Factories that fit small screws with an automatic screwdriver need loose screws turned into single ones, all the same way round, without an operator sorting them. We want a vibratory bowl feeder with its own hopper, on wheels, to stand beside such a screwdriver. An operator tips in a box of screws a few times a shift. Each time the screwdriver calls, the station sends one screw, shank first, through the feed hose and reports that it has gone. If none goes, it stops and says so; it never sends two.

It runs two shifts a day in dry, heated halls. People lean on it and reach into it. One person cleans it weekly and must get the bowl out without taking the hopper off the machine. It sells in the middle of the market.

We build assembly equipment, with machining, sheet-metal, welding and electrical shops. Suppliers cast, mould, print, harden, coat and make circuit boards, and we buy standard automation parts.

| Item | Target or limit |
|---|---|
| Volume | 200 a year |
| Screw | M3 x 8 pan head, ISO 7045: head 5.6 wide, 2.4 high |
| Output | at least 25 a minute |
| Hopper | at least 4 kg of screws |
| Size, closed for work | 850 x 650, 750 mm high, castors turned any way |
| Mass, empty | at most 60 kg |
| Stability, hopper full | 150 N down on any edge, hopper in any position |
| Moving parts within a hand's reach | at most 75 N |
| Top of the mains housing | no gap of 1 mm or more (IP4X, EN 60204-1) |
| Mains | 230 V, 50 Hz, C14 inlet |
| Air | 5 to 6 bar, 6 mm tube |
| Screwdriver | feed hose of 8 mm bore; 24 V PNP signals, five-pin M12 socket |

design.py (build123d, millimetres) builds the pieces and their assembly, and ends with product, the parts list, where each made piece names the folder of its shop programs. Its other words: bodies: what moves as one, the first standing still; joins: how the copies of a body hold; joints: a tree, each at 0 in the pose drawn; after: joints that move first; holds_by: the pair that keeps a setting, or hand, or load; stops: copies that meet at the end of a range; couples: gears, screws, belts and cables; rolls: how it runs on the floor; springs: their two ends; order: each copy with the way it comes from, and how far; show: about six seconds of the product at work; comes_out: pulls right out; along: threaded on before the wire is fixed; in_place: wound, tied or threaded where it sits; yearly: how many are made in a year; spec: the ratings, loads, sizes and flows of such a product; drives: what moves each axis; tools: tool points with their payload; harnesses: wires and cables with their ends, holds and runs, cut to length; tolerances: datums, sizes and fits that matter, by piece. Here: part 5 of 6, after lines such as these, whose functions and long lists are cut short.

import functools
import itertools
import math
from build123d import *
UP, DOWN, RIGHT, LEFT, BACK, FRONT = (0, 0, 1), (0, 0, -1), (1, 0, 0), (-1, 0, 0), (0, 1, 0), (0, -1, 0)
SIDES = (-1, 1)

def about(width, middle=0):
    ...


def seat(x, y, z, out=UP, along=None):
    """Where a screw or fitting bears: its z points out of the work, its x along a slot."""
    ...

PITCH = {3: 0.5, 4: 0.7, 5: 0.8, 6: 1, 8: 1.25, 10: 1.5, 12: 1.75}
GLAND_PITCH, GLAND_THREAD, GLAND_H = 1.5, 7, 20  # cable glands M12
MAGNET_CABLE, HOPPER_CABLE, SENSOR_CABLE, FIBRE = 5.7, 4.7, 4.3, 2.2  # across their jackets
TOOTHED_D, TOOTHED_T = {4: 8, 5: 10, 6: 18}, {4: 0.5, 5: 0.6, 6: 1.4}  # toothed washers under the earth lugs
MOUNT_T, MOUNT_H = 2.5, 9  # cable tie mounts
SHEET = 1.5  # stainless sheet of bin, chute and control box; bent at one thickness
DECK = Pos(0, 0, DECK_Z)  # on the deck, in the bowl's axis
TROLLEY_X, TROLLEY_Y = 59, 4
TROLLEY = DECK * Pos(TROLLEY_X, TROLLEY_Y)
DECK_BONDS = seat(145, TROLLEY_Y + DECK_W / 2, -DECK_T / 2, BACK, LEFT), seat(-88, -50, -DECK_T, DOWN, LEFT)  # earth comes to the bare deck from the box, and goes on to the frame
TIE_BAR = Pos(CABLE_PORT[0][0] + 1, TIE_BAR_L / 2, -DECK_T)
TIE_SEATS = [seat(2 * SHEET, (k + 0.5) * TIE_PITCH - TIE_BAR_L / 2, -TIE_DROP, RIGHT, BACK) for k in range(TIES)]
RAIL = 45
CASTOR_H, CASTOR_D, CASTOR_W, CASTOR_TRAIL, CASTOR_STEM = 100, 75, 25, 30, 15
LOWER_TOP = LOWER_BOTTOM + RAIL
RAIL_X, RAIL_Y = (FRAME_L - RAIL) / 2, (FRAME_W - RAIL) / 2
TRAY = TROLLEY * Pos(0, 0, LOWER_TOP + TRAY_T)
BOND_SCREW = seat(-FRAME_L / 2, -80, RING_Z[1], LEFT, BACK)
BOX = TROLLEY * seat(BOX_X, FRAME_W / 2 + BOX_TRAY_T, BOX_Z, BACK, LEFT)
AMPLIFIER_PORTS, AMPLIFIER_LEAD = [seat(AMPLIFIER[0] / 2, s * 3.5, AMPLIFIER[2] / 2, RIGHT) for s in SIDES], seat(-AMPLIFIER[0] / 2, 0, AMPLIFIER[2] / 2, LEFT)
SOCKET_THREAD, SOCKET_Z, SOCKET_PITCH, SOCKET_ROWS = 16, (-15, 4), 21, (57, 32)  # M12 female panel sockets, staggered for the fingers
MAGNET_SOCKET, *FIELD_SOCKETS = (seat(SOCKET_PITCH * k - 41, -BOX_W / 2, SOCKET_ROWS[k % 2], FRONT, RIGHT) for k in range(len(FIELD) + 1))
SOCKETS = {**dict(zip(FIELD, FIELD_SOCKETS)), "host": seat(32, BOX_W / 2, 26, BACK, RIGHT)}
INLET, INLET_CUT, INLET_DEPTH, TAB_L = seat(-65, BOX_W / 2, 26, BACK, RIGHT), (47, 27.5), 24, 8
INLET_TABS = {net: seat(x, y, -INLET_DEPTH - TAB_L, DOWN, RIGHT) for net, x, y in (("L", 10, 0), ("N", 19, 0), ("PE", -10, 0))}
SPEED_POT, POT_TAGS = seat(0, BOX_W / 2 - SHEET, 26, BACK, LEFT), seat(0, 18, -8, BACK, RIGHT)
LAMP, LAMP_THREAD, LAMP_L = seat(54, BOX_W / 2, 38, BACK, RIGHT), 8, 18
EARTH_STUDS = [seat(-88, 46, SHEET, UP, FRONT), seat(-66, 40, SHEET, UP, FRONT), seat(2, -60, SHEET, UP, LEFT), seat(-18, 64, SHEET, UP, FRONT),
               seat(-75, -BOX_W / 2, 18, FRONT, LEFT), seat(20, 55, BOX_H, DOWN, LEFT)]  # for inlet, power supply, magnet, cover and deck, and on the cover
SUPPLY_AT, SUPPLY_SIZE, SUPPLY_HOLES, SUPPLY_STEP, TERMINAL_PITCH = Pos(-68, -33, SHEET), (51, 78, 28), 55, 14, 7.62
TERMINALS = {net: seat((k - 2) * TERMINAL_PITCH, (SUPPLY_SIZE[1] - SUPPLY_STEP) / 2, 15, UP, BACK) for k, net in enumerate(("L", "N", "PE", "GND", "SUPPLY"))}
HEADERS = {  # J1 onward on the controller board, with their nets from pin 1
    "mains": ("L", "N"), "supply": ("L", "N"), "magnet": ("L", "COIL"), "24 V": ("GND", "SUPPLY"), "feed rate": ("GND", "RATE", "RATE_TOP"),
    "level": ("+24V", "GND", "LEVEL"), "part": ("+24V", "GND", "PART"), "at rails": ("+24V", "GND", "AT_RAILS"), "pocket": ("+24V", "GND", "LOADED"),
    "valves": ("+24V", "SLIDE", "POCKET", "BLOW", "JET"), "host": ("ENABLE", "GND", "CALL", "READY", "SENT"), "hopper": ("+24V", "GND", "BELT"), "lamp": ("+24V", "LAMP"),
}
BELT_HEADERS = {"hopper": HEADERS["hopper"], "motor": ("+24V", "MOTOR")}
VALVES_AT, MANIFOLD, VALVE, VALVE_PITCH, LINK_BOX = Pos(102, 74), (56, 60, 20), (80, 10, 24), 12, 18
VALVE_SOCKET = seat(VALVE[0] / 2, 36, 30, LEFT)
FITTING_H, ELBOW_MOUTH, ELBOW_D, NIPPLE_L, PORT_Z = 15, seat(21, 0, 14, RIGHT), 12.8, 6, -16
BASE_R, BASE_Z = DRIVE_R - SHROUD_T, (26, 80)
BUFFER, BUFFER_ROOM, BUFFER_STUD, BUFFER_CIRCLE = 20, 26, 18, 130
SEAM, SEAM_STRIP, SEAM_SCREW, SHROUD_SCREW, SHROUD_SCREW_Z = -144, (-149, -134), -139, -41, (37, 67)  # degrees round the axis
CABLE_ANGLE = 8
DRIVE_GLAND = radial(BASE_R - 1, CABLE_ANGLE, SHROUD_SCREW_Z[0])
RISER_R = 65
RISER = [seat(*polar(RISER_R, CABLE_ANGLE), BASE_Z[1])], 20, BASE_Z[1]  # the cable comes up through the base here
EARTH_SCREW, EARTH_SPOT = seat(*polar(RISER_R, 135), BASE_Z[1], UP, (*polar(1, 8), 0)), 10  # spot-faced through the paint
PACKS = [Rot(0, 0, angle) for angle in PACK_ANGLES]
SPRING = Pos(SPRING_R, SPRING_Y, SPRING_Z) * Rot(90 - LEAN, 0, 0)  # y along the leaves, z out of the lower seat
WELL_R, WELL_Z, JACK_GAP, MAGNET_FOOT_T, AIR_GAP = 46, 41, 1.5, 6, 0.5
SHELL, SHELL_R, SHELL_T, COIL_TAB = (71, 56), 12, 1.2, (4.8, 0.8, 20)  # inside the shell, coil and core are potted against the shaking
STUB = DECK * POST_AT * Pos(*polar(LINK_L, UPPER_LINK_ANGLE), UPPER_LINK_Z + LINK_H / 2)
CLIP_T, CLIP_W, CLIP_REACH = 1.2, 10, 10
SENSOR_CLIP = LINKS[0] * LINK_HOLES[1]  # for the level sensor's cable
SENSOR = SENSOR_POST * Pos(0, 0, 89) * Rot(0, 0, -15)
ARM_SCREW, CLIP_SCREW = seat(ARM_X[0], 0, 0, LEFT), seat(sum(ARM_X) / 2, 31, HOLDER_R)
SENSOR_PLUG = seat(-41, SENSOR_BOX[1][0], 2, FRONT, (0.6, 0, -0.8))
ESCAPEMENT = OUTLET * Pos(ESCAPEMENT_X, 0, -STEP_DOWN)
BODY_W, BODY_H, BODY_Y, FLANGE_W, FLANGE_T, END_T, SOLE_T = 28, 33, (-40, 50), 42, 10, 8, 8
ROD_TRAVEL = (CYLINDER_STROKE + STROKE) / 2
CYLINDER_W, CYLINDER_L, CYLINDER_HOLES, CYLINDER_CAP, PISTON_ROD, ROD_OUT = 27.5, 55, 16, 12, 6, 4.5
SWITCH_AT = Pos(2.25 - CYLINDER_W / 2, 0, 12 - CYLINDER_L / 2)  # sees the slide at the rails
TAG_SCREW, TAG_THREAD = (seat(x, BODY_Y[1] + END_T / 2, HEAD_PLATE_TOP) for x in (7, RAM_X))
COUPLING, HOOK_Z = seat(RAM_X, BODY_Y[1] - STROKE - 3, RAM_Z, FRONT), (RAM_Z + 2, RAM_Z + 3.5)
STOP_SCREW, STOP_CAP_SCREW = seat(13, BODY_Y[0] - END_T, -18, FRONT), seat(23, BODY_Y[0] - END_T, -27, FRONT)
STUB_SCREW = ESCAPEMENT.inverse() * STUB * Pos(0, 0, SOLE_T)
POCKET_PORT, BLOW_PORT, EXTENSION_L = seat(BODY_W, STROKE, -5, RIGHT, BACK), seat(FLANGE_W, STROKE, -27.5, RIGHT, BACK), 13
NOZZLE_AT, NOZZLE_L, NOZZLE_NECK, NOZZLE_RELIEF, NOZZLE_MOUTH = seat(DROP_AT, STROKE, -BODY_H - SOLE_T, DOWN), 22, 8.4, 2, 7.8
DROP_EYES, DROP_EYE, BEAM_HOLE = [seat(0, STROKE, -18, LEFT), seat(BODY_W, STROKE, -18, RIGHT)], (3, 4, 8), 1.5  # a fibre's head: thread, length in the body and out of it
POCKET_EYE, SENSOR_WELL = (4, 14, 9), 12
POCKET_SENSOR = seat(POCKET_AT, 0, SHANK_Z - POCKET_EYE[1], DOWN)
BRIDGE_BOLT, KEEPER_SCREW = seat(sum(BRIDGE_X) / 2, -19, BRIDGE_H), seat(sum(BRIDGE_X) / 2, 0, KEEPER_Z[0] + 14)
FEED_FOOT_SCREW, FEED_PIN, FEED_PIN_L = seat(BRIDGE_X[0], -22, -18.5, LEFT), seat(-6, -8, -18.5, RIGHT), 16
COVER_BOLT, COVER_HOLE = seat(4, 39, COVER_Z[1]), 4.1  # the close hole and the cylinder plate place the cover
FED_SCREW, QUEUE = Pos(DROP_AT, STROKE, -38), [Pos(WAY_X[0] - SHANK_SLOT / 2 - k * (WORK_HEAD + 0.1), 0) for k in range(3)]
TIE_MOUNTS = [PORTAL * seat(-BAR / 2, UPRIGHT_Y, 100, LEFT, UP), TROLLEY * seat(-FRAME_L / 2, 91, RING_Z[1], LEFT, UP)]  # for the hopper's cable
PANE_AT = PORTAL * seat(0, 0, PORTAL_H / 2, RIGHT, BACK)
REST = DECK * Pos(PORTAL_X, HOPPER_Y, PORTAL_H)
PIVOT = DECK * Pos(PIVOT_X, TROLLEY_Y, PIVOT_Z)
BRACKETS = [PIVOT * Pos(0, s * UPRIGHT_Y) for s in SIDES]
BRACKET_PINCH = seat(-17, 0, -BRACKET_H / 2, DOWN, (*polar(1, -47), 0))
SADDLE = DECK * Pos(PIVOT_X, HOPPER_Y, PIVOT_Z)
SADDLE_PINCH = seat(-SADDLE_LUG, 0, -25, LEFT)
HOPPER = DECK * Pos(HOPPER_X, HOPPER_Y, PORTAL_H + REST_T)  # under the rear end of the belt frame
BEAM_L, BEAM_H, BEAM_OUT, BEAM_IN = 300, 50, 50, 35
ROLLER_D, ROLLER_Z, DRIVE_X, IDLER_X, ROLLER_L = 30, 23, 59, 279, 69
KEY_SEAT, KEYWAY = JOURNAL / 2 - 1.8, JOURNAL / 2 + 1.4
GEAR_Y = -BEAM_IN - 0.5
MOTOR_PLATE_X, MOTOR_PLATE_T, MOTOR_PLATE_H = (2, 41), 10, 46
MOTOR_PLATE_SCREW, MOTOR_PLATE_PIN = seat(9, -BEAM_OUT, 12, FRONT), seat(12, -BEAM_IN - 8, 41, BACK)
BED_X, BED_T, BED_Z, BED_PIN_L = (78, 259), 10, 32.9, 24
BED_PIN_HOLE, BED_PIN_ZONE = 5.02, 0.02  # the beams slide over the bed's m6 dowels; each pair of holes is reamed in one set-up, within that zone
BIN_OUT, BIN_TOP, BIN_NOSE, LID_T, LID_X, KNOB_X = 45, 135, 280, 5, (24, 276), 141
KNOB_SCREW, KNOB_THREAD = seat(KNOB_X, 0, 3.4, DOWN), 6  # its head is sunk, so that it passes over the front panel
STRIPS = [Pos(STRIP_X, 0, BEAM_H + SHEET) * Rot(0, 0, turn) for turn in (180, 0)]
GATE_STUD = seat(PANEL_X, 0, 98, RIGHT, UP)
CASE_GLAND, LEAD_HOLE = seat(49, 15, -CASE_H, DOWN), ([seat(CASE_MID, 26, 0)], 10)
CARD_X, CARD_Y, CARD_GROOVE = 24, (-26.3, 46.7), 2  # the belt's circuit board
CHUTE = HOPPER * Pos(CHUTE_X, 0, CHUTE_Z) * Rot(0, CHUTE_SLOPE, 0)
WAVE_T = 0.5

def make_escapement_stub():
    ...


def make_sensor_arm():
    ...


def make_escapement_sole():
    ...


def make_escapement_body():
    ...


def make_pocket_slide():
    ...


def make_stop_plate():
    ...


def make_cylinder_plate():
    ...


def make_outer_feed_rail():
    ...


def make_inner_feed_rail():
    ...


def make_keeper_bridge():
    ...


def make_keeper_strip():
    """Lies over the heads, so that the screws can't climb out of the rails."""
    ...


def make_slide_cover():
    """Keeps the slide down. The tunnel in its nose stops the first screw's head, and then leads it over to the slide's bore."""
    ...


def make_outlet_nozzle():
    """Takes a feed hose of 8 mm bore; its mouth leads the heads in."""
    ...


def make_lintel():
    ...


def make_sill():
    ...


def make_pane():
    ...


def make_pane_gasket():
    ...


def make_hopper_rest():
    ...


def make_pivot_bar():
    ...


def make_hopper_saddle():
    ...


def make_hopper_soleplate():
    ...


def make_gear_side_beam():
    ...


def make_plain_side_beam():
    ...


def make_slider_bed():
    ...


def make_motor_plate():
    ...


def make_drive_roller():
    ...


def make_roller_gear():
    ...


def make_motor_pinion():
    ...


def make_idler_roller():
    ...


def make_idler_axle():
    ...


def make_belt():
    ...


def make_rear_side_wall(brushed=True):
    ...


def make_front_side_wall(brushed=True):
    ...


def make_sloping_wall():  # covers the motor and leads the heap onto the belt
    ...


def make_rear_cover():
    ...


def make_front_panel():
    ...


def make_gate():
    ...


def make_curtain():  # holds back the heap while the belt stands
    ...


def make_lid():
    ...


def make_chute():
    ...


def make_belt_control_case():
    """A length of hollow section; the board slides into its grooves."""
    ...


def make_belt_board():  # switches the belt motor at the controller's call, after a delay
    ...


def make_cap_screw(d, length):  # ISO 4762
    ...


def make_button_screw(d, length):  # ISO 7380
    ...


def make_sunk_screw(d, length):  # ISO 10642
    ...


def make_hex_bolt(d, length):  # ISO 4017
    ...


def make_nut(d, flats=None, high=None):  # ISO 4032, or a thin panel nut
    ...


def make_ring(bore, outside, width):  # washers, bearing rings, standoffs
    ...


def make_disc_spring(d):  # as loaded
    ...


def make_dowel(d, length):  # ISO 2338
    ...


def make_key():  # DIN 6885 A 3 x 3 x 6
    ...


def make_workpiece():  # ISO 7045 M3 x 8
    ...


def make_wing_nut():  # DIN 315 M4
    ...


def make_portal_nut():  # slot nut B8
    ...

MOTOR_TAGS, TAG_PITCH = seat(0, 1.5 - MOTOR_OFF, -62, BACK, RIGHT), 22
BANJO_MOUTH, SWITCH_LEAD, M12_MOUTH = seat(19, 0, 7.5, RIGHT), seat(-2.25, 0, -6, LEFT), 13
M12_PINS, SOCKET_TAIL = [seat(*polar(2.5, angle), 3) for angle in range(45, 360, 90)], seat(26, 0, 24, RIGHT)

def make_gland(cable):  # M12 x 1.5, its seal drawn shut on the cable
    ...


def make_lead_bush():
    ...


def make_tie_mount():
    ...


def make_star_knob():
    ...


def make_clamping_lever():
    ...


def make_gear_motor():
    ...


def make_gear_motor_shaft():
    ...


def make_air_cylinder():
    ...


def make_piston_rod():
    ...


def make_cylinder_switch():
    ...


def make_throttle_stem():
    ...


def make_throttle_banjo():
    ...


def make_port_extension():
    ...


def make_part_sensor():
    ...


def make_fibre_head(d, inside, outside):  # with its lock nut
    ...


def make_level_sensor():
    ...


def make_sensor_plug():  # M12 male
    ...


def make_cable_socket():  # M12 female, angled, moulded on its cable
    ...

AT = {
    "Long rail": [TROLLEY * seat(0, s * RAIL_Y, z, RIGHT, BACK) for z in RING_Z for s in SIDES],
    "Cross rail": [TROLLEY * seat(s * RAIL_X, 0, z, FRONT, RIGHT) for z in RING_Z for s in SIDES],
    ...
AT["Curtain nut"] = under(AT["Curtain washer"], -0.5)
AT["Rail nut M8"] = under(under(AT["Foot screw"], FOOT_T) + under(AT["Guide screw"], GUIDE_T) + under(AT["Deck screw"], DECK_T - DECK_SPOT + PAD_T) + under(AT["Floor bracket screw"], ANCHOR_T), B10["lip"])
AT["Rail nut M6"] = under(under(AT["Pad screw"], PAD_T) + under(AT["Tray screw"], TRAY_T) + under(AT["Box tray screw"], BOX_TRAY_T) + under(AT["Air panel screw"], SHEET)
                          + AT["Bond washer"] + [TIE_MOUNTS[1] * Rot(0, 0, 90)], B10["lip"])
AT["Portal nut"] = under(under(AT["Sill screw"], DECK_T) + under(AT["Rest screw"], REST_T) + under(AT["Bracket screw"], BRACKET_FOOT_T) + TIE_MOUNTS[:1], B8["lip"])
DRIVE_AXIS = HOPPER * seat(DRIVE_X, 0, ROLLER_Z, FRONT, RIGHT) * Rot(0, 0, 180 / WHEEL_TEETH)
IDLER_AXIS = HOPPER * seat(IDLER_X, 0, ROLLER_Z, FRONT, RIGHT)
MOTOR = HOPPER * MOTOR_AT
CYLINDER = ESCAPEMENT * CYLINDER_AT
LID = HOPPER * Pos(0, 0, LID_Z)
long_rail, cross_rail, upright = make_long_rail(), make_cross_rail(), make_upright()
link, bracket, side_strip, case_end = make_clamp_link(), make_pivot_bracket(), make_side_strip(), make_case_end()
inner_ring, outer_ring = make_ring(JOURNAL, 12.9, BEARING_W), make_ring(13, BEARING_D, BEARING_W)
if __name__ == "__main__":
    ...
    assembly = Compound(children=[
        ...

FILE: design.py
        SENSOR * make_sensor_arm(),  # Sensor arm-1
        SENSOR * ARM_SCREW * make_sunk_screw(5, 12),  # Arm screw-1
        SENSOR * CLIP_SCREW * make_cap_screw(3, 5),  # Clip screw-1
        SENSOR * make_level_sensor(),  # Level sensor-1
        SENSOR * SENSOR_PLUG * make_sensor_plug(),  # Level sensor plug-1
        SENSOR * SENSOR_PLUG * make_cable_socket(),  # Level cable socket-1
        *[place * make_cap_screw(4, 12) for place in AT["Sensor screw"]],  # Sensor screw

        STUB * make_escapement_stub(),  # Escapement stub-1
        ESCAPEMENT * STUB_SCREW * make_sunk_screw(8, 20),  # Stub screw-1
        ESCAPEMENT * make_escapement_sole(),  # Escapement sole-1
        ESCAPEMENT * make_escapement_body(),  # Escapement body-1
        *[place * make_cap_screw(5, 16) for place in AT["Body screw"]],  # Body screw
        ESCAPEMENT * make_pocket_slide(),  # Pocket slide-1
        ESCAPEMENT * make_stop_plate(),  # Stop plate-1
        ESCAPEMENT * STOP_SCREW * make_sunk_screw(5, 16),  # Stop plate screw-1
        ESCAPEMENT * STOP_CAP_SCREW * make_cap_screw(4, 16),  # Stop plate cap screw-1
        ESCAPEMENT * make_cylinder_plate(),  # Cylinder plate-1
        *[place * make_cap_screw(4, 16) for place in AT["Cylinder plate screw"]],  # Cylinder plate screw
        ESCAPEMENT * TAG_SCREW * make_cap_screw(3, 5),  # Tag screw-1
        CYLINDER * make_air_cylinder(),  # Air cylinder-1
        CYLINDER * Pos(0, 0, ROD_TRAVEL) * make_piston_rod(),  # Piston rod-1
        CYLINDER * SWITCH_AT * make_cylinder_switch(),  # Cylinder switch-1
        *[place * make_sunk_screw(4, 16) for place in AT["Cylinder screw"]],  # Cylinder screw
        ESCAPEMENT * COUPLING * make_cap_screw(3, 14),  # Coupling screw-1
        CYLINDER * Pos(0, 0, ROD_TRAVEL + ROD_OUT) * make_nut(3, high=1.5),  # Coupling nut-1
        ESCAPEMENT * make_slide_cover(),  # Slide cover-1
        ESCAPEMENT * COVER_BOLT * make_hex_bolt(4, 16),  # Cover bolt-1
        ESCAPEMENT * make_inner_feed_rail(),  # Inner feed rail-1
        ESCAPEMENT * make_outer_feed_rail(),  # Outer feed rail-1
        *[place * make_cap_screw(3, 16) for place in AT["Feed rail screw"]],  # Feed rail screw
        ESCAPEMENT * FEED_FOOT_SCREW * make_cap_screw(4, 30),  # Rail foot screw-1
        ESCAPEMENT * FEED_PIN * make_dowel(4, FEED_PIN_L),  # Rail dowel-1
        ESCAPEMENT * make_keeper_bridge(),  # Keeper bridge-1
        ESCAPEMENT * BRIDGE_BOLT * make_hex_bolt(5, 30),  # Bridge bolt-1
        ESCAPEMENT * make_keeper_strip(),  # Keeper strip-1
        ESCAPEMENT * KEEPER_SCREW * make_cap_screw(3, 14),  # Keeper screw-1
        ESCAPEMENT * NOZZLE_AT * make_outlet_nozzle(),  # Outlet nozzle-1
        ESCAPEMENT * NOZZLE_AT * Pos(0, 0, NOZZLE_L) * make_ring(7.9, 15, 3),  # Nozzle ring-1
        *[place * make_fibre_head(*DROP_EYE) for place in AT["Drop fibre head"]],  # Drop fibre head
        ESCAPEMENT * POCKET_SENSOR * make_fibre_head(*POCKET_EYE),  # Pocket fibre head-1
        *[place * make_part_sensor() for place in AT["Part sensor"]],  # Part sensor
        *[place * make_cap_screw(3, 25) for place in AT["Part sensor screw"]],  # Part sensor screw
        ESCAPEMENT * POCKET_PORT * make_port_extension(),  # Port extension-1
        *[place * make_throttle_stem() for place in AT["Throttle"]],  # Throttle stem
        *[place * make_throttle_banjo() for place in AT["Throttle"]],  # Throttle banjo
        *[place * make_throttle_stem() for place in AT["Jet throttle"]],  # Jet throttle stem
        *[place * make_throttle_banjo() for place in AT["Jet throttle"]],  # Jet throttle banjo
        ESCAPEMENT * FED_SCREW * make_workpiece(),  # Fed screw-1
        *[place * make_workpiece() for place in AT["Queued screw"]],  # Queued screw

        *[place * upright for place in AT["Upright"]],  # Upright
        AT["Sill"][0] * make_sill(),  # Sill-1
        AT["Lintel"][0] * make_lintel(),  # Lintel-1
        PANE_AT * make_pane(),  # Pane-1
        PANE_AT * make_pane_gasket(),  # Pane gasket-1
        *[place * make_portal_nut() for place in AT["Portal nut"]],  # Portal nut
        *[place * make_sunk_screw(8, 30) for place in AT["Upright screw"]],  # Upright screw
        *[place * make_sunk_screw(6, 18) for place in AT["Sill screw"]],  # Sill screw
        *[place * make_button_screw(8, 25) for place in AT["Lintel screw"]],  # Lintel screw
        *[place * make_tie_mount() for place in TIE_MOUNTS],  # Tie mount
        AT["Upper mount screw"][0] * make_button_screw(6, 10),  # Upper mount screw-1
        AT["Lower mount screw"][0] * make_button_screw(6, 14),  # Lower mount screw-1
        REST * make_hopper_rest(),  # Hopper rest-1
        *[place * make_sunk_screw(6, 14) for place in AT["Rest screw"]],  # Rest screw
        *[place * bracket for place in BRACKETS],  # Pivot bracket
        *[place * make_cap_screw(6, 16) for place in AT["Bracket screw"]],  # Bracket screw
        BRACKETS[0] * BRACKET_PINCH * make_clamping_lever(),  # Clamping lever-1
        *[place * make_disc_spring(6) for place in AT["Drag spring"]],  # Drag spring
        AT["Drag screw"][0] * make_cap_screw(6, 35),  # Drag screw-1
        PIVOT * seat(0, 0, 0, BACK, RIGHT) * make_pivot_bar(),  # Pivot bar-1
        *[place * make_ring(8.4, 24, 2) for place in AT["Pivot washer"]],  # Pivot washer
        *[place * make_cap_screw(8, 16) for place in AT["Pivot screw"]],  # Pivot screw
        SADDLE * make_hopper_saddle(),  # Hopper saddle-1
        SADDLE * SADDLE_PINCH * make_cap_screw(8, 25),  # Saddle pinch screw-1
        *[place * make_cap_screw(6, 16) for place in AT["Saddle screw"]],  # Saddle screw
        HOPPER * make_hopper_soleplate(),  # Hopper soleplate-1
        *[place * make_button_screw(5, 20) for place in AT["Soleplate screw"]],  # Soleplate screw

        HOPPER * make_gear_side_beam(),  # Gear side beam-1
        HOPPER * make_plain_side_beam(),  # Plain side beam-1
        HOPPER * make_slider_bed(),  # Slider bed-1
        *[place * make_sunk_screw(4, 25) for place in AT["Bed screw"]],  # Bed screw
        *[place * make_dowel(5, BED_PIN_L) for place in AT["Bed dowel"]],  # Bed dowel
        HOPPER * make_motor_plate(),  # Motor plate-1
        HOPPER * MOTOR_PLATE_SCREW * make_sunk_screw(4, 22),  # Motor plate screw-1
        HOPPER * MOTOR_PLATE_PIN * make_dowel(4, 16),  # Motor plate dowel-1
        MOTOR * make_gear_motor(),  # Gear motor-1
        MOTOR * make_gear_motor_shaft(),  # Gear motor shaft-1
        *[place * make_cap_screw(3, 8) for place in AT["Motor screw"]],  # Motor screw
        MOTOR * Pos(0, 0, MOTOR_PLATE_T - BEAM_IN - GEAR_Y) * make_motor_pinion(),  # Motor pinion-1
        DRIVE_AXIS * make_drive_roller(),  # Drive roller-1
        DRIVE_AXIS * Pos(0, 0, -GEAR_Y) * make_roller_gear(),  # Roller gear-1
        DRIVE_AXIS * Pos(KEY_SEAT, 0, 0.5 - GEAR_Y) * make_key(),  # Gear key-1
        *[place * inner_ring for place in AT["Drive bearing"] + AT["Idler bearing"]],  # Bearing inner ring
        *[place * outer_ring for place in AT["Drive bearing"] + AT["Idler bearing"]],  # Bearing outer ring
        IDLER_AXIS * make_idler_roller(),  # Idler roller-1
        IDLER_AXIS * make_idler_axle(),  # Idler axle-1
        *[place * make_cap_screw(4, 30) for place in AT["Tension screw"]],  # Tension screw
        HOPPER * Pos((DRIVE_X + IDLER_X) / 2, 0, ROLLER_Z) * make_belt(),  # Belt-1
        HOPPER * make_front_side_wall(),  # Front side wall-1
        HOPPER * make_rear_side_wall(),  # Rear side wall-1
        *[HOPPER * place * side_strip for place in STRIPS],  # Side strip
        *[place * make_button_screw(3, 8) for place in AT["Strip screw"]],  # Strip screw
        HOPPER * make_sloping_wall(),  # Sloping wall-1
        HOPPER * make_front_panel(),  # Front panel-1
        *[place * make_button_screw(4, 8) for place in AT["Bin screw"]],  # Bin screw
        *[place * make_nut(4) for place in AT["Bin nut"]],  # Bin nut
        HOPPER * make_rear_cover(),  # Rear cover-1
        *[place * make_button_screw(3, 8) for place in AT["Rear cover screw"]],  # Rear cover screw
        HOPPER * make_gate(),  # Gate-1
        HOPPER * GATE_STUD * make_dowel(4, 10),  # Gate stud-1
        HOPPER * GATE_STUD * Pos(0, 0, 2 * SHEET) * make_wing_nut(),  # Wing nut-1
        HOPPER * make_curtain(),  # Curtain-1
        *[place * make_button_screw(3, 8) for place in AT["Curtain screw"]],  # Curtain screw
        *[place * make_ring(3.2, 7, 0.5) for place in AT["Curtain washer"]],  # Curtain washer
        *[place * make_nut(3, high=4) for place in AT["Curtain nut"]],  # Curtain nut
        LID * make_lid(),  # Lid-1
        LID * Pos(KNOB_X, 0, LID_T) * make_star_knob(),  # Star knob-1
        LID * KNOB_SCREW * make_button_screw(KNOB_THREAD, 14),  # Knob screw-1
        CHUTE * make_chute(),  # Chute-1
        *[place * make_button_screw(5, 10) for place in AT["Chute screw"]],  # Chute screw
        *[place * make_ring(5.3, 10, WAVE_T) for place in AT["Chute washer"]],  # Chute washer
        HOPPER * make_belt_control_case(),  # Belt control case-1
        *[place * make_cap_screw(4, 16) for place in AT["Case screw"]],  # Case screw
        *[place * case_end for place in AT["Case end"]],  # Case end
        *[place * make_sunk_screw(3, 10) for place in AT["Case end screw"]],  # Case end screw
        HOPPER * seat(CARD_X, 0, 0, RIGHT, BACK) * make_belt_board(),  # Belt board-1
        HOPPER * CASE_GLAND * make_gland(HOPPER_CABLE),  # Case gland-1
        HOPPER * LEAD_HOLE[0][0] * make_lead_bush(),  # Lead bush-1
    ])


# ---------------------------------------------------------------- the product's lists
def made(material, finish, *names, **more):
    return {name: {"folder": name.lower().replace(" ", "_"), "material": material, "finish": finish, **more} for name in names}


def bought(what, *names, **more):
    return {name: {"bought": what, "finish": ZINC, **more} for name in names}


def unit(what, name, material, finish, grams, *threads, **more):
    return bought(what, name, material=material, finish=finish, grams=grams, **({"threads": sum(threads, [])} if threads else {}), **more)


def point(place, x=0, y=0, z=0):
    return [round(value, 3) for value in (place * Pos(x, y, z)).position]


def way(place, local=UP):
    return [round(value, 6) + 0 for value in (place * Pos(*local)).position - place.position]


def female(d, zs, seats=(Pos(),), pitch=None, outside=False):
    return [{"male": outside, "d": d, "pitch": pitch or PITCH[d], "from": point(place, z=zs[0]), "to": point(place, z=zs[1])} for place in seats]


def male(d, zs, pitch=None):
    return female(d, zs, pitch=pitch, outside=True)


def bed_pin_holes(pins, depth):
    """Size and position of the dowel holes that lie so deep under the beams' outer faces."""
    return {"general": "ISO 2768-mK", "features": [{"at": point(pin, z=-depth), "size": "H7", "position": BED_PIN_ZONE} for pin in pins]}


def some(name, *numbers):
    return [f"{name}-{k}" for k in numbers]


def every(*names):
    return [f"{name}-{k + 1}" for name in names for k in range(len(AT.get(name, [None])))]


def put(copies, side=UP, travel=60):
    return {"put": [copies] if isinstance(copies, str) else copies, "from": list(side), "travel": travel}


def fit(name, *numbers, travel=40):
    """Steps for the copies of a screw or fitting, each along its own axis."""
    sides = {}
    for k in numbers or range(1, len(AT[name]) + 1):
        sides.setdefault(tuple(way(AT[name][k - 1])), []).append(f"{name}-{k}")
    return [put(copies, side, travel) for side, copies in sides.items()]


def aside(name, first, *steps):
    return {"group": name, "steps": [{"put": [first] if isinstance(first, str) else first}, *steps]}


def with_nuts(name, k, size, length):
    """A profile with the slot nuts that slide in from its two ends."""
    place = AT[name][k - 1]
    nuts = {copy: (place.inverse() * nut).position for kind in ("Rail nut M8", "Rail nut M6", "Portal nut") for copy, nut in zip(every(kind), AT[kind])}
    ends = {s: [copy for copy, at in nuts.items() if max(abs(at.X), abs(at.Y)) < size / 2 and 0 < s * at.Z < length / 2] for s in SIDES}
    return aside(f"{name.lower()} {k}", f"{name}-{k}", *[put(copies, way(place, (0, 0, s)), length / 2 + 20) for s, copies in ends.items() if copies])


def throttle(kind, k):
    return put([f"{kind} stem-{k}", f"{kind} banjo-{k}"], way(AT[kind][k - 1]), 20)


def bearing(k, side):
    return put([f"Bearing inner ring-{k}", f"Bearing outer ring-{k}"], side, 40)


def spring_pack(k):
    """Leaves and spacers are stacked on their block and bolted to it; the pack then goes into the base's pocket."""
    out, back = way(PACKS[k], RIGHT), way(PACKS[k] * SPRING, DOWN)
    first, second = 2 * k + 1, 2 * k + 2
    stack = f"Leaf spring-{second}", some("Spring spacer", first, second), f"Leaf spring-{first}", f"Spring clamp-{second}"
    return [aside(f"pack {k + 1}", f"Spring block-{k + 1}", *[put(copies, back) for copies in stack], *fit("Spring bolt", 2 * second - 1, 2 * second)),
            put(f"@pack {k + 1}", out), put(f"Spring clamp-{first}", out), *fit("Spring bolt", 2 * first - 1, 2 * first, travel=BASE_R)]


ALUMINIUM, SECTION, STAINLESS, STEEL, TOOL_STEEL = "aluminium 6061-T6", "aluminium 6063-T6", "stainless steel 304", "mild steel S235", "tool steel O1"
BLACK, PALE, ZINC, BRUSHED, NICKEL = "#17181c anodised", "#d8d8d6 paint", "zinc steel", "stainless steel", "nickel"
HARD_CLINCH = {"material": "stainless steel 420", "finish": BRUSHED}  # clinch parts of the hardened kind made for 304 sheet
G18_PITCH = 0.907
CASTOR_UNIT, BUFFER_UNIT = "swivel castor 75 x 25, M10 x 15, brake, 60 kg", "rubber-metal isolator 20 x 20, M6 stud and tapped hole, 55 Shore A, 76 N/mm"
MOTOR_UNIT, CYLINDER_UNIT = "gear motor 37 mm, 24 V, 10 rpm, 0.3 N m, stall at most 0.75 N m and 0.3 A", "compact air cylinder 12 x 20, magnetic piston, inside thread M3"
THROTTLE_UNIT, JET_THROTTLE_UNIT = (f"one-way flow control valve M5, {kind}, push-in 4" for kind in ("meter-out", "meter-in"))
SENSOR_UNIT = "capacitive proximity sensor 68 x 36 x 24, side-sensing, 24 V PNP, adjustable to 25 mm, M12 plug"
POT_UNIT, GLAND_UNIT = "rotary potentiometer 24 mm, 10k linear, M10 bush", "cable gland M12 x 1.5 for 3.5 to 7 mm"
SHUT_OFF_UNIT, GAUGE_UNIT = "rotary hand valve 3/2, G1/8, panel mount, with detents, 10 bar", "air pressure gauge 40, rear stem G1/8, 0 to 10 bar"
SLIDE_WAY, RAIL_WAY = way(ESCAPEMENT, BACK), way(ESCAPEMENT, RIGHT)
TWIST, UNLOCK, BLOWN_OUT = 0.2, 90, 60  # the bowl's swing each way, the lever's turn that frees the hopper, a screw's way out of the nozzle
FOUR = range(1, 5)


def end(copy, by, place, **more):
    return {"on": copy, "by": by, "at": point(place), "out": way(place), "row": way(place, RIGHT), **more}


def lug(copy, by, place):
    """A ring or fork on that seat; its wire leaves along the seat's x."""
    return end(copy, by, place, out=way(place, RIGHT), row=way(place))


def header(name):
    return {"board": "Controller board-1", "ref": f"J{list(HEADERS).index(name) + 1}", "keyed": LABELLED}


def belt_header(name):
    """Its housing goes on once the crimped wires are inside the case."""
    return {"board": "Belt board-1", "ref": f"J{list(BELT_HEADERS).index(name) + 1}", "fitted_in_place": True}


def socket(name, inside=False):
    copy, place = ("Magnet socket-1", MAGNET_SOCKET) if name == "magnet" else (f"Signal socket-{list(SOCKETS).index(name) + 1}", SOCKETS[name])
    if inside:
        return end(copy, "lead", BOX * place * seat(0, 0, SOCKET_Z[0], DOWN, RIGHT))
    return end(copy, "M12 power 3" if name == "magnet" else "M12 5", BOX * place * Pos(0, 0, SOCKET_Z[1]), keyed=LABELLED)


def terminal(net):
    return lug("Power supply-1", "fork M3", BOX * SUPPLY_AT * TERMINALS[net])


def stud(k):
    return lug(f"Earth stud-{k}", "ring M4", BOX * EARTH_STUDS[k - 1])


def spot(place, x=0, y=0, z=0, along=UP, **what):
    return {**what, "at": point(place, x, y, z), "along": way(place, along)}


def port_tie(k, d=SENSOR_CABLE):
    return spot(DECK * TIE_BAR * TIE_SEATS[k], z=d / 2, along=BACK, tie="Tie bar-1")


def led(frame, *corners):
    return [point(frame, *corner) for corner in corners]


def harness(name, after, ends, *runs, **more):
    return {"name": name, "after": after, "ends": ends, "runs": list(runs), **more}


def earth_lead(name, after, start, finish, *via, size=1, dressed=True):
    return harness(name, after, {"a": start, "b": finish}, {"via": ["a", *via, "b"], "dressed": dressed}, wires=[["PE", "a.1", "b.1", f"{size} mm2 green-yellow"]])


def socket_leads(name, *via):
    wires = [[net, f"socket.{pin}", f"board.{k + 1}", f"0.34 mm2 {colour}", AMPS.get(name, 0.02)] for k, (net, (pin, colour)) in enumerate(zip(HEADERS[name], M12_CORES))]
    return harness(f"Socket leads, {name}", BOX_WIRED, {"socket": socket(name, inside=True), "board": header(name)}, ["socket", *via, "board"], wires=wires)


def signal_cable(name, size, d):
    cores = [[net, str(pin), str(pin), colour, AMPS.get(name, 0.02)] for net, (pin, colour) in zip(HEADERS[name], M12_CORES)]
    return {"kind": f"{len(cores)}x{size} grey cable", "d": d, "from": "box", "to": "far", "cores": cores}


def field_cable(name, after, far, *via, d=SENSOR_CABLE, **more):
    return harness(f"Cable, {name}", after, {"box": socket(name), "far": far}, ["box", *via, "far"], cables=[signal_cable(name, 0.25, d)], **more)


def air_hose(d, start, finish):
    return {"kind": f"grey PU hose {d}x{HOSE_BORE[d]}", "d": d, "from": start, "to": finish}


def hose(name, after, start, finish, *via, d=4):
    return harness(f"Air, {name}", after, {"a": start, "b": finish}, ["a", *via, "b"], cables=[air_hose(d, "a", "b")])


def fibre(name, head, place, k, port, *via, **more):
    """From its head to an amplifier, where it is cut to length and clamped."""
    ends = {"a": end(head, "lead", place), "b": end(f"Part sensor-{k}", "fitting", AT["Part sensor"][k - 1] * port)}
    return harness(f"Fibre, {name}", "@keeper", ends, ["a", *via, "b"], cables=[{"kind": "black fibre", "d": FIBRE, "from": "a", "to": "b"}], **more)

def drop_fibre(name, k, *via, **more):
    return fibre(name, f"Drop fibre head-{k}", AT["Drop fibre head"][k - 1] * Pos(0, 0, DROP_EYE[2]), 1, AMPLIFIER_PORTS[-k], *via, **more)


def fitting(name, k=1):
    return end(f"{name}-{k}", "fitting", AT[name][k - 1] * Pos(0, 0, FITTING_H))


def elbow(k):
    return end(f"Elbow fitting-{k}", "fitting", AT["Elbow fitting"][k - 1] * ELBOW_MOUTH)


def banjo(kind, k):
    return end(f"{kind} banjo-{k}", "fitting", AT[kind][k - 1] * BANJO_MOUTH)


def deck_bond(k):
    return lug(f"Deck bond screw-{k}", "ring M5", DECK * DECK_BONDS[k - 1] * Pos(0, 0, TOOTHED_T[5]))


def inward(name):
    """From a plug under the box in between the rear rails."""
    x = (BOX * SOCKETS.get(name, MAGNET_SOCKET)).position.X
    return led(DECK, *[(x, TROLLEY_Y + y, LOWER_TOP + 6) for y in about(RAIL, RAIL_Y)[::-1]])


def to_port(name, k):
    """And on under the deck to that tie at its port."""
    return [*inward(name), point(DECK * TIE_BAR * TIE_SEATS[k], 0, -32, -40)]


M12_CORES = (1, "brown"), (3, "blue"), (4, "black"), (2, "white"), (5, "grey")  # IEC 61076-2-101, in the order of a header's nets
AMPS, HOSE_BORE = {"mains": 0.5, "magnet": 0.2, "24 V": 0.7, "valves": 0.17, "hopper": 0.3}, {4: 2.5, 6: 4}
LABELLED, BOX_WIRED, MAINS_COLOURS = "its name on a sleeve, and beside its socket", "Speed knob-1", {"L": "brown", "N": "blue", "COIL": "blue", "PE": "green-yellow"}
MAGNET_NETS = *HEADERS["magnet"], "PE"
SENSOR_ENDS = {name: end(f"Part sensor-{k}", "lead", AT["Part sensor"][k - 1] * AMPLIFIER_LEAD) for name, k in (("pocket", 2), ("part", 1))}
THROTTLES = list(itertools.product(("Throttle", "Jet throttle"), (1, 2)))  # on the escapement
HARNESSES = [
    # in the control box
    harness("Mains", BOX_WIRED, {"board": header("mains"), **{net: end("Mains inlet-1", "spade 4.8", BOX * INLET * INLET_TABS[net]) for net in HEADERS["mains"]}}, ["L", 60, "board"], ["N", 55, "board"],
            wires=[[net, f"{net}.1", f"board.{k + 1}", f"0.75 mm2 {MAINS_COLOURS[net]}", AMPS["mains"]] for k, net in enumerate(HEADERS["mains"])]),
    harness("Supply feed", BOX_WIRED, {"board": header("supply"), **{net: terminal(net) for net in HEADERS["supply"]}}, ["L", 90, "board"], ["N", 80, "board"],
            wires=[[net, f"board.{k + 1}", f"{net}.1", f"0.75 mm2 {MAINS_COLOURS[net]}", AMPS["mains"]] for k, net in enumerate(HEADERS["supply"])]),
    harness("24 V", BOX_WIRED, {"board": header("24 V"), **{net: terminal(net) for net in HEADERS["24 V"]}}, ["GND", 130, *led(BOX, (-20, 32, 52)), "board"], ["SUPPLY", 120, *led(BOX, (-20, 32, 52)), "board"],
            wires=[[net, f"{net}.1", f"board.{k + 1}", f"0.34 mm2 600 V {colour}", AMPS["24 V"]] for k, (net, colour) in enumerate(zip(HEADERS["24 V"], ("black", "red")))]),
    earth_lead("Earth, inlet", BOX_WIRED, end("Mains inlet-1", "spade 4.8", BOX * INLET * INLET_TABS["PE"]), stud(1), 36),
    earth_lead("Earth, supply", BOX_WIRED, terminal("PE"), stud(2), 28),
    earth_lead("Earth, cover", BOX_WIRED, stud(4), {**stud(6), "after": "@cover"}, 150, dressed=False),
    harness("Socket leads, magnet", BOX_WIRED, {"socket": socket("magnet", inside=True), "board": header("magnet"), "stud": stud(3)}, ["socket", 65, "board"], ["socket", 80, "stud"],
            wires=[[net, f"socket.{k + 1}", to, f"0.75 mm2 {MAINS_COLOURS[net]}", AMPS["magnet"]] for k, (net, to) in enumerate(zip(MAGNET_NETS, ("board.1", "board.2", "stud.1")))]),
    *map(socket_leads, SOCKETS, (70, 75, 60, 65, 70, 130, 105)),
    harness("Feed rate", BOX_WIRED, {"pot": end("Potentiometer-1", "solder", BOX * SPEED_POT * POT_TAGS, pitch=5), "board": header("feed rate")}, ["pot", 90, "board"],
            wires=[[net, f"pot.{k + 1}", f"board.{k + 1}", f"AWG24 {colour}", 0.001] for k, (net, colour) in enumerate(zip(HEADERS["feed rate"], ("black", "yellow", "red")))]),
    harness("Lamp leads", BOX_WIRED, {"lamp": end("Pilot lamp-1", "lead", BOX * LAMP * seat(0, 0, -LAMP_L, DOWN, RIGHT)), "board": header("lamp")}, ["lamp", 45, "board"],
            wires=[[net, f"lamp.{k}", f"board.{k}", f"0.25 mm2 {colour}", 0.01] for k, (net, colour) in enumerate(zip(HEADERS["lamp"], ("red", "black")), 1)]),
    # in the trolley, and up through the deck's port
    earth_lead("Earth, deck", "Deck bond washer-1", stud(5), deck_bond(1), 80, *led(DECK, (116, 204, -45), (121, 186, -14)), size=1.5, dressed=False),
    earth_lead("Earth, frame", "Bond washer-1", deck_bond(2), lug("Bond screw-1", "ring M6", TROLLEY * BOND_SCREW * Pos(0, 0, TOOTHED_T[6]) * Rot(0, 0, 110)),
               320, *led(DECK, (-112, -52, -26), (-116, -56, -80), (-175, -62, -101), (-247, -78, -101), (-247, -100, -95), (-195, -88, -64)), size=1.5),
    hose("supply", "Regulator nut-1", elbow(1), fitting("Supply fitting"), 91, d=6),
    field_cable("valves", "@cover", end("Valve terminal-1", "M12 5", TRAY * VALVES_AT * VALVE_SOCKET * Pos(0, 0, M12_MOUTH)), 300, *inward("valves"), d=5.2),
    harness("Cable, magnet", "Earth screw-1",
            {"box": {**socket("magnet"), "after": "@drive"}, "far": spot(DECK * RISER[0][0], -3, 0, -4, by="strip"), "earth": lug("Earth screw-1", "ring M4", DECK * EARTH_SCREW),
             **{net: end(tab, "spade 4.8", place * Pos(0, 0, COIL_TAB[2])) for net, tab, place in zip(HEADERS["magnet"], every("Coil tab"), AT["Coil tab"])}},
            ["box", 340, *to_port("magnet", 0), "port", 75, "gland", 77, *led(DECK * Rot(0, 0, CABLE_ANGLE), (RISER_R + 4, 0, SHROUD_SCREW_Z[0] + 5)), "far", 60, "live bead"], ["live bead", 60, "L"], ["live bead", 49, "COIL"], ["far", 75, "earth bead", 60, "earth"],
            holds={"port": port_tie(0, MAGNET_CABLE), "gland": spot(DECK * DRIVE_GLAND, z=16.5, by="Drive gland-1"),
                   **{f"{core} bead": spot(DECK * Rot(0, 0, angle), WELL_R + 5, 0, BASE_Z[1] + high, (0, math.copysign(1, angle), 0), by="glue", on="Base mass-1")
                      for core, angle, high in (("live", -42, 2.5), ("earth", 70, 1.6))}},
            cables=[{"kind": "3x0.75 cable", "d": MAGNET_CABLE, "from": "box", "to": "far", "cores": [[net, str(k + 1), str(k + 1), MAINS_COLOURS[net], AMPS["magnet"]] for k, net in enumerate(MAGNET_NETS)]}],
            wires=[[net, f"far.{k + 1}", to, f"0.75 mm2 {MAINS_COLOURS[net]}", AMPS["magnet"]] for k, (net, to) in enumerate(zip(MAGNET_NETS, ("L.1", "COIL.1", "earth.1")))]),
    field_cable("level", "@keeper", end("Level sensor plug-1", "M12 4", SENSOR * SENSOR_PLUG * SOCKET_TAIL, drawn="Level cable socket-1"),
                305, *to_port("level", 1), "port", 150, *led(DECK, (158, 15, 25), (150, -28, 46)), "clip", 120, *led(DECK, (125, -58, 125), (104, -80, 126)),
                holds={"port": port_tie(1), "clip": spot(SENSOR_CLIP, -CLIP_REACH, 0, CLIP_T + SENSOR_CABLE / 2, BACK, by="Cable clip-1")}),
    harness("Cables, part sensors", "@keeper", {**{f"box {name}": socket(name) for name in SENSOR_ENDS}, **SENSOR_ENDS},
            *[[f"box {name}", length, *to_port(name, k), f"port {name}", rise, "foot"] for name, length, k, rise in zip(SENSOR_ENDS, (355, 315), (2, 3), (65, 50))],
            {"via": ["foot", 46, "head"], "cover": "ties"}, ["head", 57, "pocket"], ["head", 66, "part"],
            holds={**{f"port {name}": port_tie(k) for k, name in enumerate(SENSOR_ENDS, 2)}, "foot": spot(DECK, 124, 92, 16, (-0.5, 1, 0)), "head": spot(DECK, 104, 132, 12, (-0.5, 1, 0))},
            cables=[{**signal_cable(name, 0.25, SENSOR_CABLE), "from": f"box {name}", "to": name} for name in SENSOR_ENDS]),
    drop_fibre("sender", 1, 190, *led(DECK, (112, 90, 184), (92, 160, 160))),
    drop_fibre("receiver", 2, 130, *led(ESCAPEMENT, (70, 56, -16)), "tie", 195, holds={"tie": spot(CYLINDER, CYLINDER_W / 2 + FIBRE, 0, -CYLINDER_L, (-0.6, 0, -1), tie="Air cylinder-1")}),
    fibre("pocket", "Pocket fibre head-1", ESCAPEMENT * POCKET_SENSOR * Pos(0, 0, POCKET_EYE[2]), 2, AMPLIFIER_PORTS[0], 210, *led(DECK, (134, 65, 128), (103, 135, 150))),
    harness("Air and switch cable, escapement", "@keeper",
            {**{f"valve {k}": fitting("Outlet fitting", k) for k in FOUR}, **{f"throttle {k}": banjo(*which) for k, which in zip(FOUR, THROTTLES)},
             "box": socket("at rails"), "far": end("Cylinder switch-1", "lead", CYLINDER * SWITCH_AT * SWITCH_LEAD)},
            *[[f"valve {k}", 76, "foot"] for k in FOUR], {"via": ["foot", 85, "head"], "cover": "ties"}, *[["head", length, f"throttle {k}"] for k, length in zip(FOUR, (95, 125, 125, 100))],
            ["box", 300, *to_port("at rails", 4), "port", 60, "foot"], ["head", 130, "far"],
            holds={"port": port_tie(4), "foot": spot(DECK, 165, 74, 25, (0.25, 0, 1)), "head": spot(DECK, 195, 80, 100, (0.45, 0.1, 1))},
            cables=[*[air_hose(4, f"valve {k}", f"throttle {k}") for k in FOUR], signal_cable("at rails", 0.25, SENSOR_CABLE)]),
    hose("sorting jet", "@keeper", fitting("Outlet fitting", 5), banjo("Jet throttle", 3), 270, *led(DECK, (153, 98, 0), (90, 104, 125))),
    # to the hopper, with slack for its tilt
    harness("Cable, hopper", "Belt board-1",
            {"box": {**socket("hopper"), "after": "Clamping lever-1"}, "far": spot(HOPPER * CASE_GLAND, z=-10, by="strip", body="hopper"),
             "board": belt_header("hopper")},
            ["box", 285, *inward("hopper"), *led(DECK, (-150, 95, -90)), "tie 2", 150, *led(DECK, (-178, 100, 45)), "tie 1", 240, "gland", 27, "far", 40, "board"],
            holds={"gland": spot(HOPPER * CASE_GLAND, z=16.5, by="Case gland-1"),
                   **{f"tie {k}": spot(TIE_MOUNTS[k - 1], z=MOUNT_H + HOPPER_CABLE / 2, along=RIGHT, tie=f"Tie mount-{k}", after="Clamping lever-1") for k in (1, 2)}},
            cables=[signal_cable("hopper", 0.34, HOPPER_CABLE)],
            wires=[[net, f"far.{pin}", f"board.{k + 1}", f"0.34 mm2 {colour}", AMPS["hopper"]] for k, (net, (pin, colour)) in enumerate(zip(HEADERS["hopper"], M12_CORES))]),
    harness("Motor leads", "Belt board-1", {"board": belt_header("motor"), "motor": end("Gear motor-1", "lead", MOTOR * MOTOR_TAGS, pitch=TAG_PITCH)},
            ["motor", 70, *led(HOPPER, (33, 37, 19), (38, 33.6, 9), (38, 26, -2)), "board"],
            wires=[[net, f"board.{k}", f"motor.{k}", f"0.25 mm2 {colour}", AMPS["hopper"]] for k, (net, colour) in enumerate(zip(BELT_HEADERS["motor"], ("red", "black")), 1)]),
]

product = {
    "name": "Vibratory bowl feeder with belt hopper and escapement",
    "yearly": 200,
    "pieces": {
        **made(SECTION, "aluminium", "Long rail", "Cross rail", "Upright", "Sill", "Lintel"),
        **made(SECTION, PALE, "Corner guide", "Mirrored corner guide"),
        **made(SECTION, BLACK, "Belt control case"),
        **made(ALUMINIUM, "aluminium", "Deck", "Deck pad", "Foot plate", "Top plate", "Spring carrier", "Stand post", "Sensor post", "Escapement stub", "Clamp link", "Sensor holder",
               "Sensor arm", "Cylinder plate", "Pivot bracket", "Hopper saddle", "Slider bed", "Motor plate", "Idler roller"),
        **made(ALUMINIUM, BLACK, "Gear side beam", "Plain side beam", "Hopper soleplate", "Hopper rest", "Case end", "Bowl washer", "Rim guide"),
        **made("aluminium 5052-H32", "aluminium", "Tray", "Box tray"),
        **made(STAINLESS, BRUSHED, "Control box", "Control box cover", "Front shroud", "Rear shroud", "Seam strip", "Wiper", "Front side wall", "Rear side wall", "Side strip",
               "Sloping wall", "Rear cover", "Front panel", "Gate", "Chute"),
        **made("stainless steel 303", BRUSHED, "Pivot bar", "Drive roller", "Idler axle"),
        **made("stainless steel 303", BRUSHED, "Outlet nozzle", threads=male(10, (-2, 0.5 - SOLE_T), 1)),
        **made(ALUMINIUM, "aluminium", "Escapement sole", threads=female(10, (0, -SOLE_T), [NOZZLE_AT], 1)),
        **made(STEEL, ZINC, "Mounting plate", "Floor bracket"),
        **made(STEEL, "blackened steel", "Magnet foot", "Armature plate"),
        **made("cast iron", "dark grey paint", "Base mass"),
        **made("steel C45", "blackened steel", "Spring clamp", "Spring block", "Outlet guide"),
        **made("steel C45", "steel", "Stop plate", "Slide cover", "Keeper bridge", "Motor pinion"),
        **made(TOOL_STEEL, "steel", "Outlet track", "Keeper strip", "Pocket slide"),
        **made("case-hardening steel 16MnCr5", "steel", "Escapement body", "Inner feed rail", "Outer feed rail"),
        **made("spring steel", "blackened steel", "Leaf spring"),
        **made("stainless spring steel 301", BRUSHED, "Spring spacer"),
        **made("electrical steel M400-50A", "blackened steel", "Magnet core", "Armature"),
        **made("copper winding", "copper", "Coil"),
        **made("PA12", "white plastic", "Bobbin"),
        **made("PA6 cast", "black plastic", "Bowl"),
        **made("brass C360", "brass", "Roller gear"),
        **made("PC", "clear", "Lid", "Pane"),
        **made("rubber NBR", "black rubber", "Curtain"),
        **made("FR4", "green plastic", "Controller board", "Belt board"),
        **made(STAINLESS, BRUSHED, "Tie bar", "Air panel"),
        **made("PA12", "black plastic", "Coil shell"),
        **made("cast epoxy", "#7a3a1c plastic", "Potting"),
        **made("insulation winding", "yellow plastic", "Coil wrap"),
        **made(STAINLESS, BRUSHED, "Box end"),
        **made("foam", "black rubber", "Box seal"),

        **bought("ISO10642 M3x10", "Case end screw"),
        **bought("ISO10642 M4x16", "Rim screw", "Cylinder screw"),
        **bought("ISO10642 M4x22", "Motor plate screw"),
        **bought("ISO10642 M4x25", "Bed screw"),
        **bought("ISO10642 M5x12", "Arm screw"),
        **bought("ISO10642 M5x14", "Top plate screw"),
        **bought("ISO10642 M5x16", "Stop plate screw"),
        **bought("ISO10642 M5x20", "Block screw"),
        **bought("ISO10642 M6x14", "Rest screw"),
        **bought("ISO10642 M6x16", "Pad screw"),
        **bought("ISO10642 M6x18", "Sill screw", "Box tray screw"),
        **bought("ISO10642 M8x20", "Stub screw", "Guide screw"),
        **bought("ISO10642 M8x22", "Foot screw"),
        **bought("ISO10642 M8x25", "Post screw"),
        **bought("ISO10642 M8x30", "Upright screw"),
        **bought("ISO10642 M12x30", "Guide bolt"),
        **bought("ISO4017 M4x16", "Cover bolt"),
        **bought("ISO4017 M5x30", "Bridge bolt"),
        **bought("ISO4017 M8x35", "Link bolt"),
        **bought("ISO4026 M6x12", "Jack screw"),
        **bought("ISO4762 M3x5", "Tag screw", "Clip screw"),
        **bought("ISO4762 M3x8", "Motor screw"),
        **bought("ISO4762 M3x14", "Keeper screw", "Coupling screw"),
        **bought("ISO4762 M3x16", "Feed rail screw"),
        **bought("ISO4762 M4x25", "Valve screw"),
        **bought("ISO4762 M3x25", "Outlet screw", "Part sensor screw"),
        **bought("ISO4762 M4x12", "Sensor screw"),
        **bought("ISO4762 M4x16", "Holder screw", "Stop plate cap screw", "Cylinder plate screw", "Case screw"),
        **bought("ISO4762 M4x30", "Tension screw", "Rail foot screw"),
        **bought("ISO4762 M5x12", "Armature screw"),
        **bought("ISO4762 M5x16", "Body screw"),
        **bought("ISO4762 M6x16", "Tray screw", "Buffer screw", "Bracket screw", "Saddle screw"),
        **bought("ISO4762 M6x20", "Magnet screw", "Spring bolt"),
        **bought("ISO4762 M6x35", "Drag screw"),
        **bought("ISO4762 M8x16", "Pivot screw", "Floor bracket screw"),
        **bought("ISO4762 M8x25", "Deck screw", "Saddle pinch screw"),
        **bought("ISO7380 M3x5", "Supply screw"),
        **bought("ISO7380 M3x6", "Board screw", "Wiper screw"),
        **bought("ISO7380 M3x8", "Box cover screw", "Strip screw", "Rear cover screw", "Curtain screw", "Tie bar screw"),
        **bought("ISO7380 M4x6", "Box screw"),
        **bought("ISO7380 M4x8", "Earth screw", "Bin screw"),
        **bought("ISO7380 M4x10", "Cable clip screw"),
        **bought("ISO7380 M5x8", "Shroud screw"),
        **bought("ISO7380 M5x10", "Chute screw", "Deck bond screw"),
        **bought("ISO7380 M5x20", "Soleplate screw"),
        **bought("ISO7380 M6x10", "Upper mount screw"),
        **bought("ISO7380 M6x14", "Bond screw", "Lower mount screw", "Air panel screw", "Knob screw"),
        **bought("ISO7380 M8x25", "Lintel screw"),
        **bought("ISO7380 M8x30", "Plate screw"),
        **bought("ISO7380 M8x50", "Centre screw", finish="blackened steel"),
        **bought("bulk parts to be fed: pan head screws 3 x 8", "Workpiece", "Queued screw", "Fed screw", material="mild steel", grams=0.8, prop=True),
        **bought("ISO10511 M3", "Curtain nut"),
        **bought("ISO4035 M3", "Coupling nut"),
        **bought("CLINCH M3", "Cover nut", **HARD_CLINCH),
        **bought("ISO4032 M4", "Bin nut"),
        **bought("ISO4032 M8", "Link nut"),
        **bought("ISO10511 M4", "Earth nut"),
        **bought("DIN315 M4", "Wing nut"),
        **bought("ISO7089 M3", "Curtain washer"),
        **bought("DIN137 M5", "Chute washer"),
        **bought("INSERT M3x6", "Insert M3", finish="brass"),
        **bought("INSERT M4x8", "Insert M4", finish="brass"),
        **bought("ISO2338 3x10", "Track dowel"),
        **bought("ISO2338 4x16", "Motor plate dowel", "Rail dowel"),
        **bought("ISO2338 5x16", "Bowl dowel"),
        **bought("ISO2338 5x24", "Bed dowel"),
        **bought("STUD M4x10", "Gate stud", "Earth stud", **HARD_CLINCH),
        **bought("STANDOFF M3x8", "Standoff", **HARD_CLINCH),
        **bought("BEARING 6800", "Bearing inner ring", "Bearing outer ring"),
        **bought("ORING 19x3", "Post ring", finish="black rubber"),
        **unit("rubber washer 8 x 15 x 3, silicone, red", "Nozzle ring", "silicone", "#a5402f plastic", 0.45),  # the feed hose ends against it
        **bought("large or penny washer ISO7093 M8, 24 x 2, zinc steel", "Plate washer", "Pivot washer", material="mild steel", finish=ZINC, grams=6),
        **unit("serrated lock washer DIN 6798 A, M4, zinc steel", "Earth washer", "spring steel", ZINC, 0.13),
        **unit("serrated lock washer DIN 6798 A, M5, zinc steel", "Deck bond washer", "spring steel", ZINC, 0.24),
        **unit("toothed contact washer for earthing, M6, 18 x 1.4, cuts through anodising, zinc steel", "Bond washer", "spring steel", ZINC, 2.4),
        **unit("disc spring DIN 2093 A, 16 x 8.2 x 0.9, 1010 N", "Centre spring", "spring steel 51CrV4", "blackened steel", 1.05),
        **unit("disc spring DIN 2093 A, 12.5 x 6.2 x 0.7, 660 N", "Drag spring", "spring steel 51CrV4", "blackened steel", 0.51),
        **unit("moulded P-form cable clip for a 4 mm cable and an M4 screw, nylon", "Cable clip", "PA6", "black plastic", 0.6),
        **unit("snap-in cable bush for a 10 mm hole, bore 8, nylon", "Lead bush", "PA6", "black plastic", 0.3),
        **unit("screw-on cable tie mount 24 x 16, M6, nylon", "Tie mount", "PA6", "black plastic", 2),
        **unit("parallel key DIN6885 A 3 x 3 x 6, steel C45", "Gear key", "steel C45", "steel", 0.4),
        **unit("T-slot nut for profile, slot 10, M8, slide-in, steel", "Rail nut M8", "mild steel", ZINC, 13, female(8, (1.2, -6))),
        **unit("T-slot nut for profile, slot 10, M6, slide-in, steel", "Rail nut M6", "mild steel", ZINC, 14, female(6, (1.2, -6))),
        **unit("T-slot nut for profile, slot 8, M6, slide-in, steel", "Portal nut", "mild steel", ZINC, 10, female(6, (1.2, -5))),
        **unit(CASTOR_UNIT, "Castor head", "mild steel", ZINC, 63, male(10, (0, CASTOR_STEM))),
        **unit(CASTOR_UNIT, "Castor fork", "mild steel", ZINC, 156),
        **unit(CASTOR_UNIT, "Castor wheel", "PP", "grey plastic", 101),
        **unit(BUFFER_UNIT, "Buffer foot", "mild steel", ZINC, 5.8, female(6, (0, 6))),
        **unit(BUFFER_UNIT, "Buffer rubber", "rubber NR", "black rubber", 5.6),
        **unit(BUFFER_UNIT, "Buffer stud", "mild steel", ZINC, 8.6, male(6, (BUFFER, BUFFER + BUFFER_STUD))),
        **bought(GLAND_UNIT, "Drive gland", "Case gland", material="PA6", finish="black plastic", grams=4, threads=male(12, (0, -GLAND_THREAD), GLAND_PITCH)),
        **unit("mains inlet C14 with two-pole switch and fuse T 1 A, 250 V, snap-in", "Mains inlet", "PA6 V0", "black plastic", 24),
        **unit("circular connector M12 A, 5 pins, panel, front mount, with leads, 60 V, 4 A", "Signal socket", "brass", NICKEL, 21, male(SOCKET_THREAD, (0, SOCKET_Z[0]), 1.5)),
        **unit("circular connector M12 S, 2 pins and earth, panel, front mount, with leads, 630 V, 12 A", "Magnet socket", "brass", NICKEL, 21, male(SOCKET_THREAD, (0, SOCKET_Z[0]), 1.5)),
        **bought("thin panel nut M16x1.5, hexagon 19, brass", "Socket nut", "Shut-off nut", material="brass", finish=NICKEL, grams=3, threads=female(SOCKET_THREAD, (0, 3), pitch=1.5)),
        **unit("panel indicator lamp 8 mm, LED, 24 V DC, green", "Pilot lamp", "PC", "green plastic", 2, male(LAMP_THREAD, (0, -LAMP_L), 0.75)),
        **unit("thin panel nut M8x0.75, hexagon 10, brass", "Lamp nut", "brass", NICKEL, 0.6, female(LAMP_THREAD, (0, 2), pitch=0.75)),
        **unit("quick-connect tab terminal 4.8 x 0.8, push-in, with solder eye, tinned brass", "Coil tab", "brass", NICKEL, 0.6),
        **unit(POT_UNIT, "Potentiometer", "zinc", ZINC, 18, male(10, (0, 7), 0.75)),
        **unit(POT_UNIT, "Potentiometer shaft", "aluminium", "aluminium", 2),
        **unit("push-on knob 20 mm for a 6 mm D shaft", "Speed knob", "ABS", "black plastic", 4),
        **unit("thin panel nut M10x0.75, hexagon 13, brass", "Potentiometer nut", "brass", NICKEL, 1, female(10, (0, 2), pitch=0.75)),
        **unit("enclosed power supply 230 V to 24 V, 25 W", "Power supply", "aluminium", "aluminium", 200, female(3, (0, 5), [Pos(0, s * SUPPLY_HOLES / 2) for s in SIDES])),
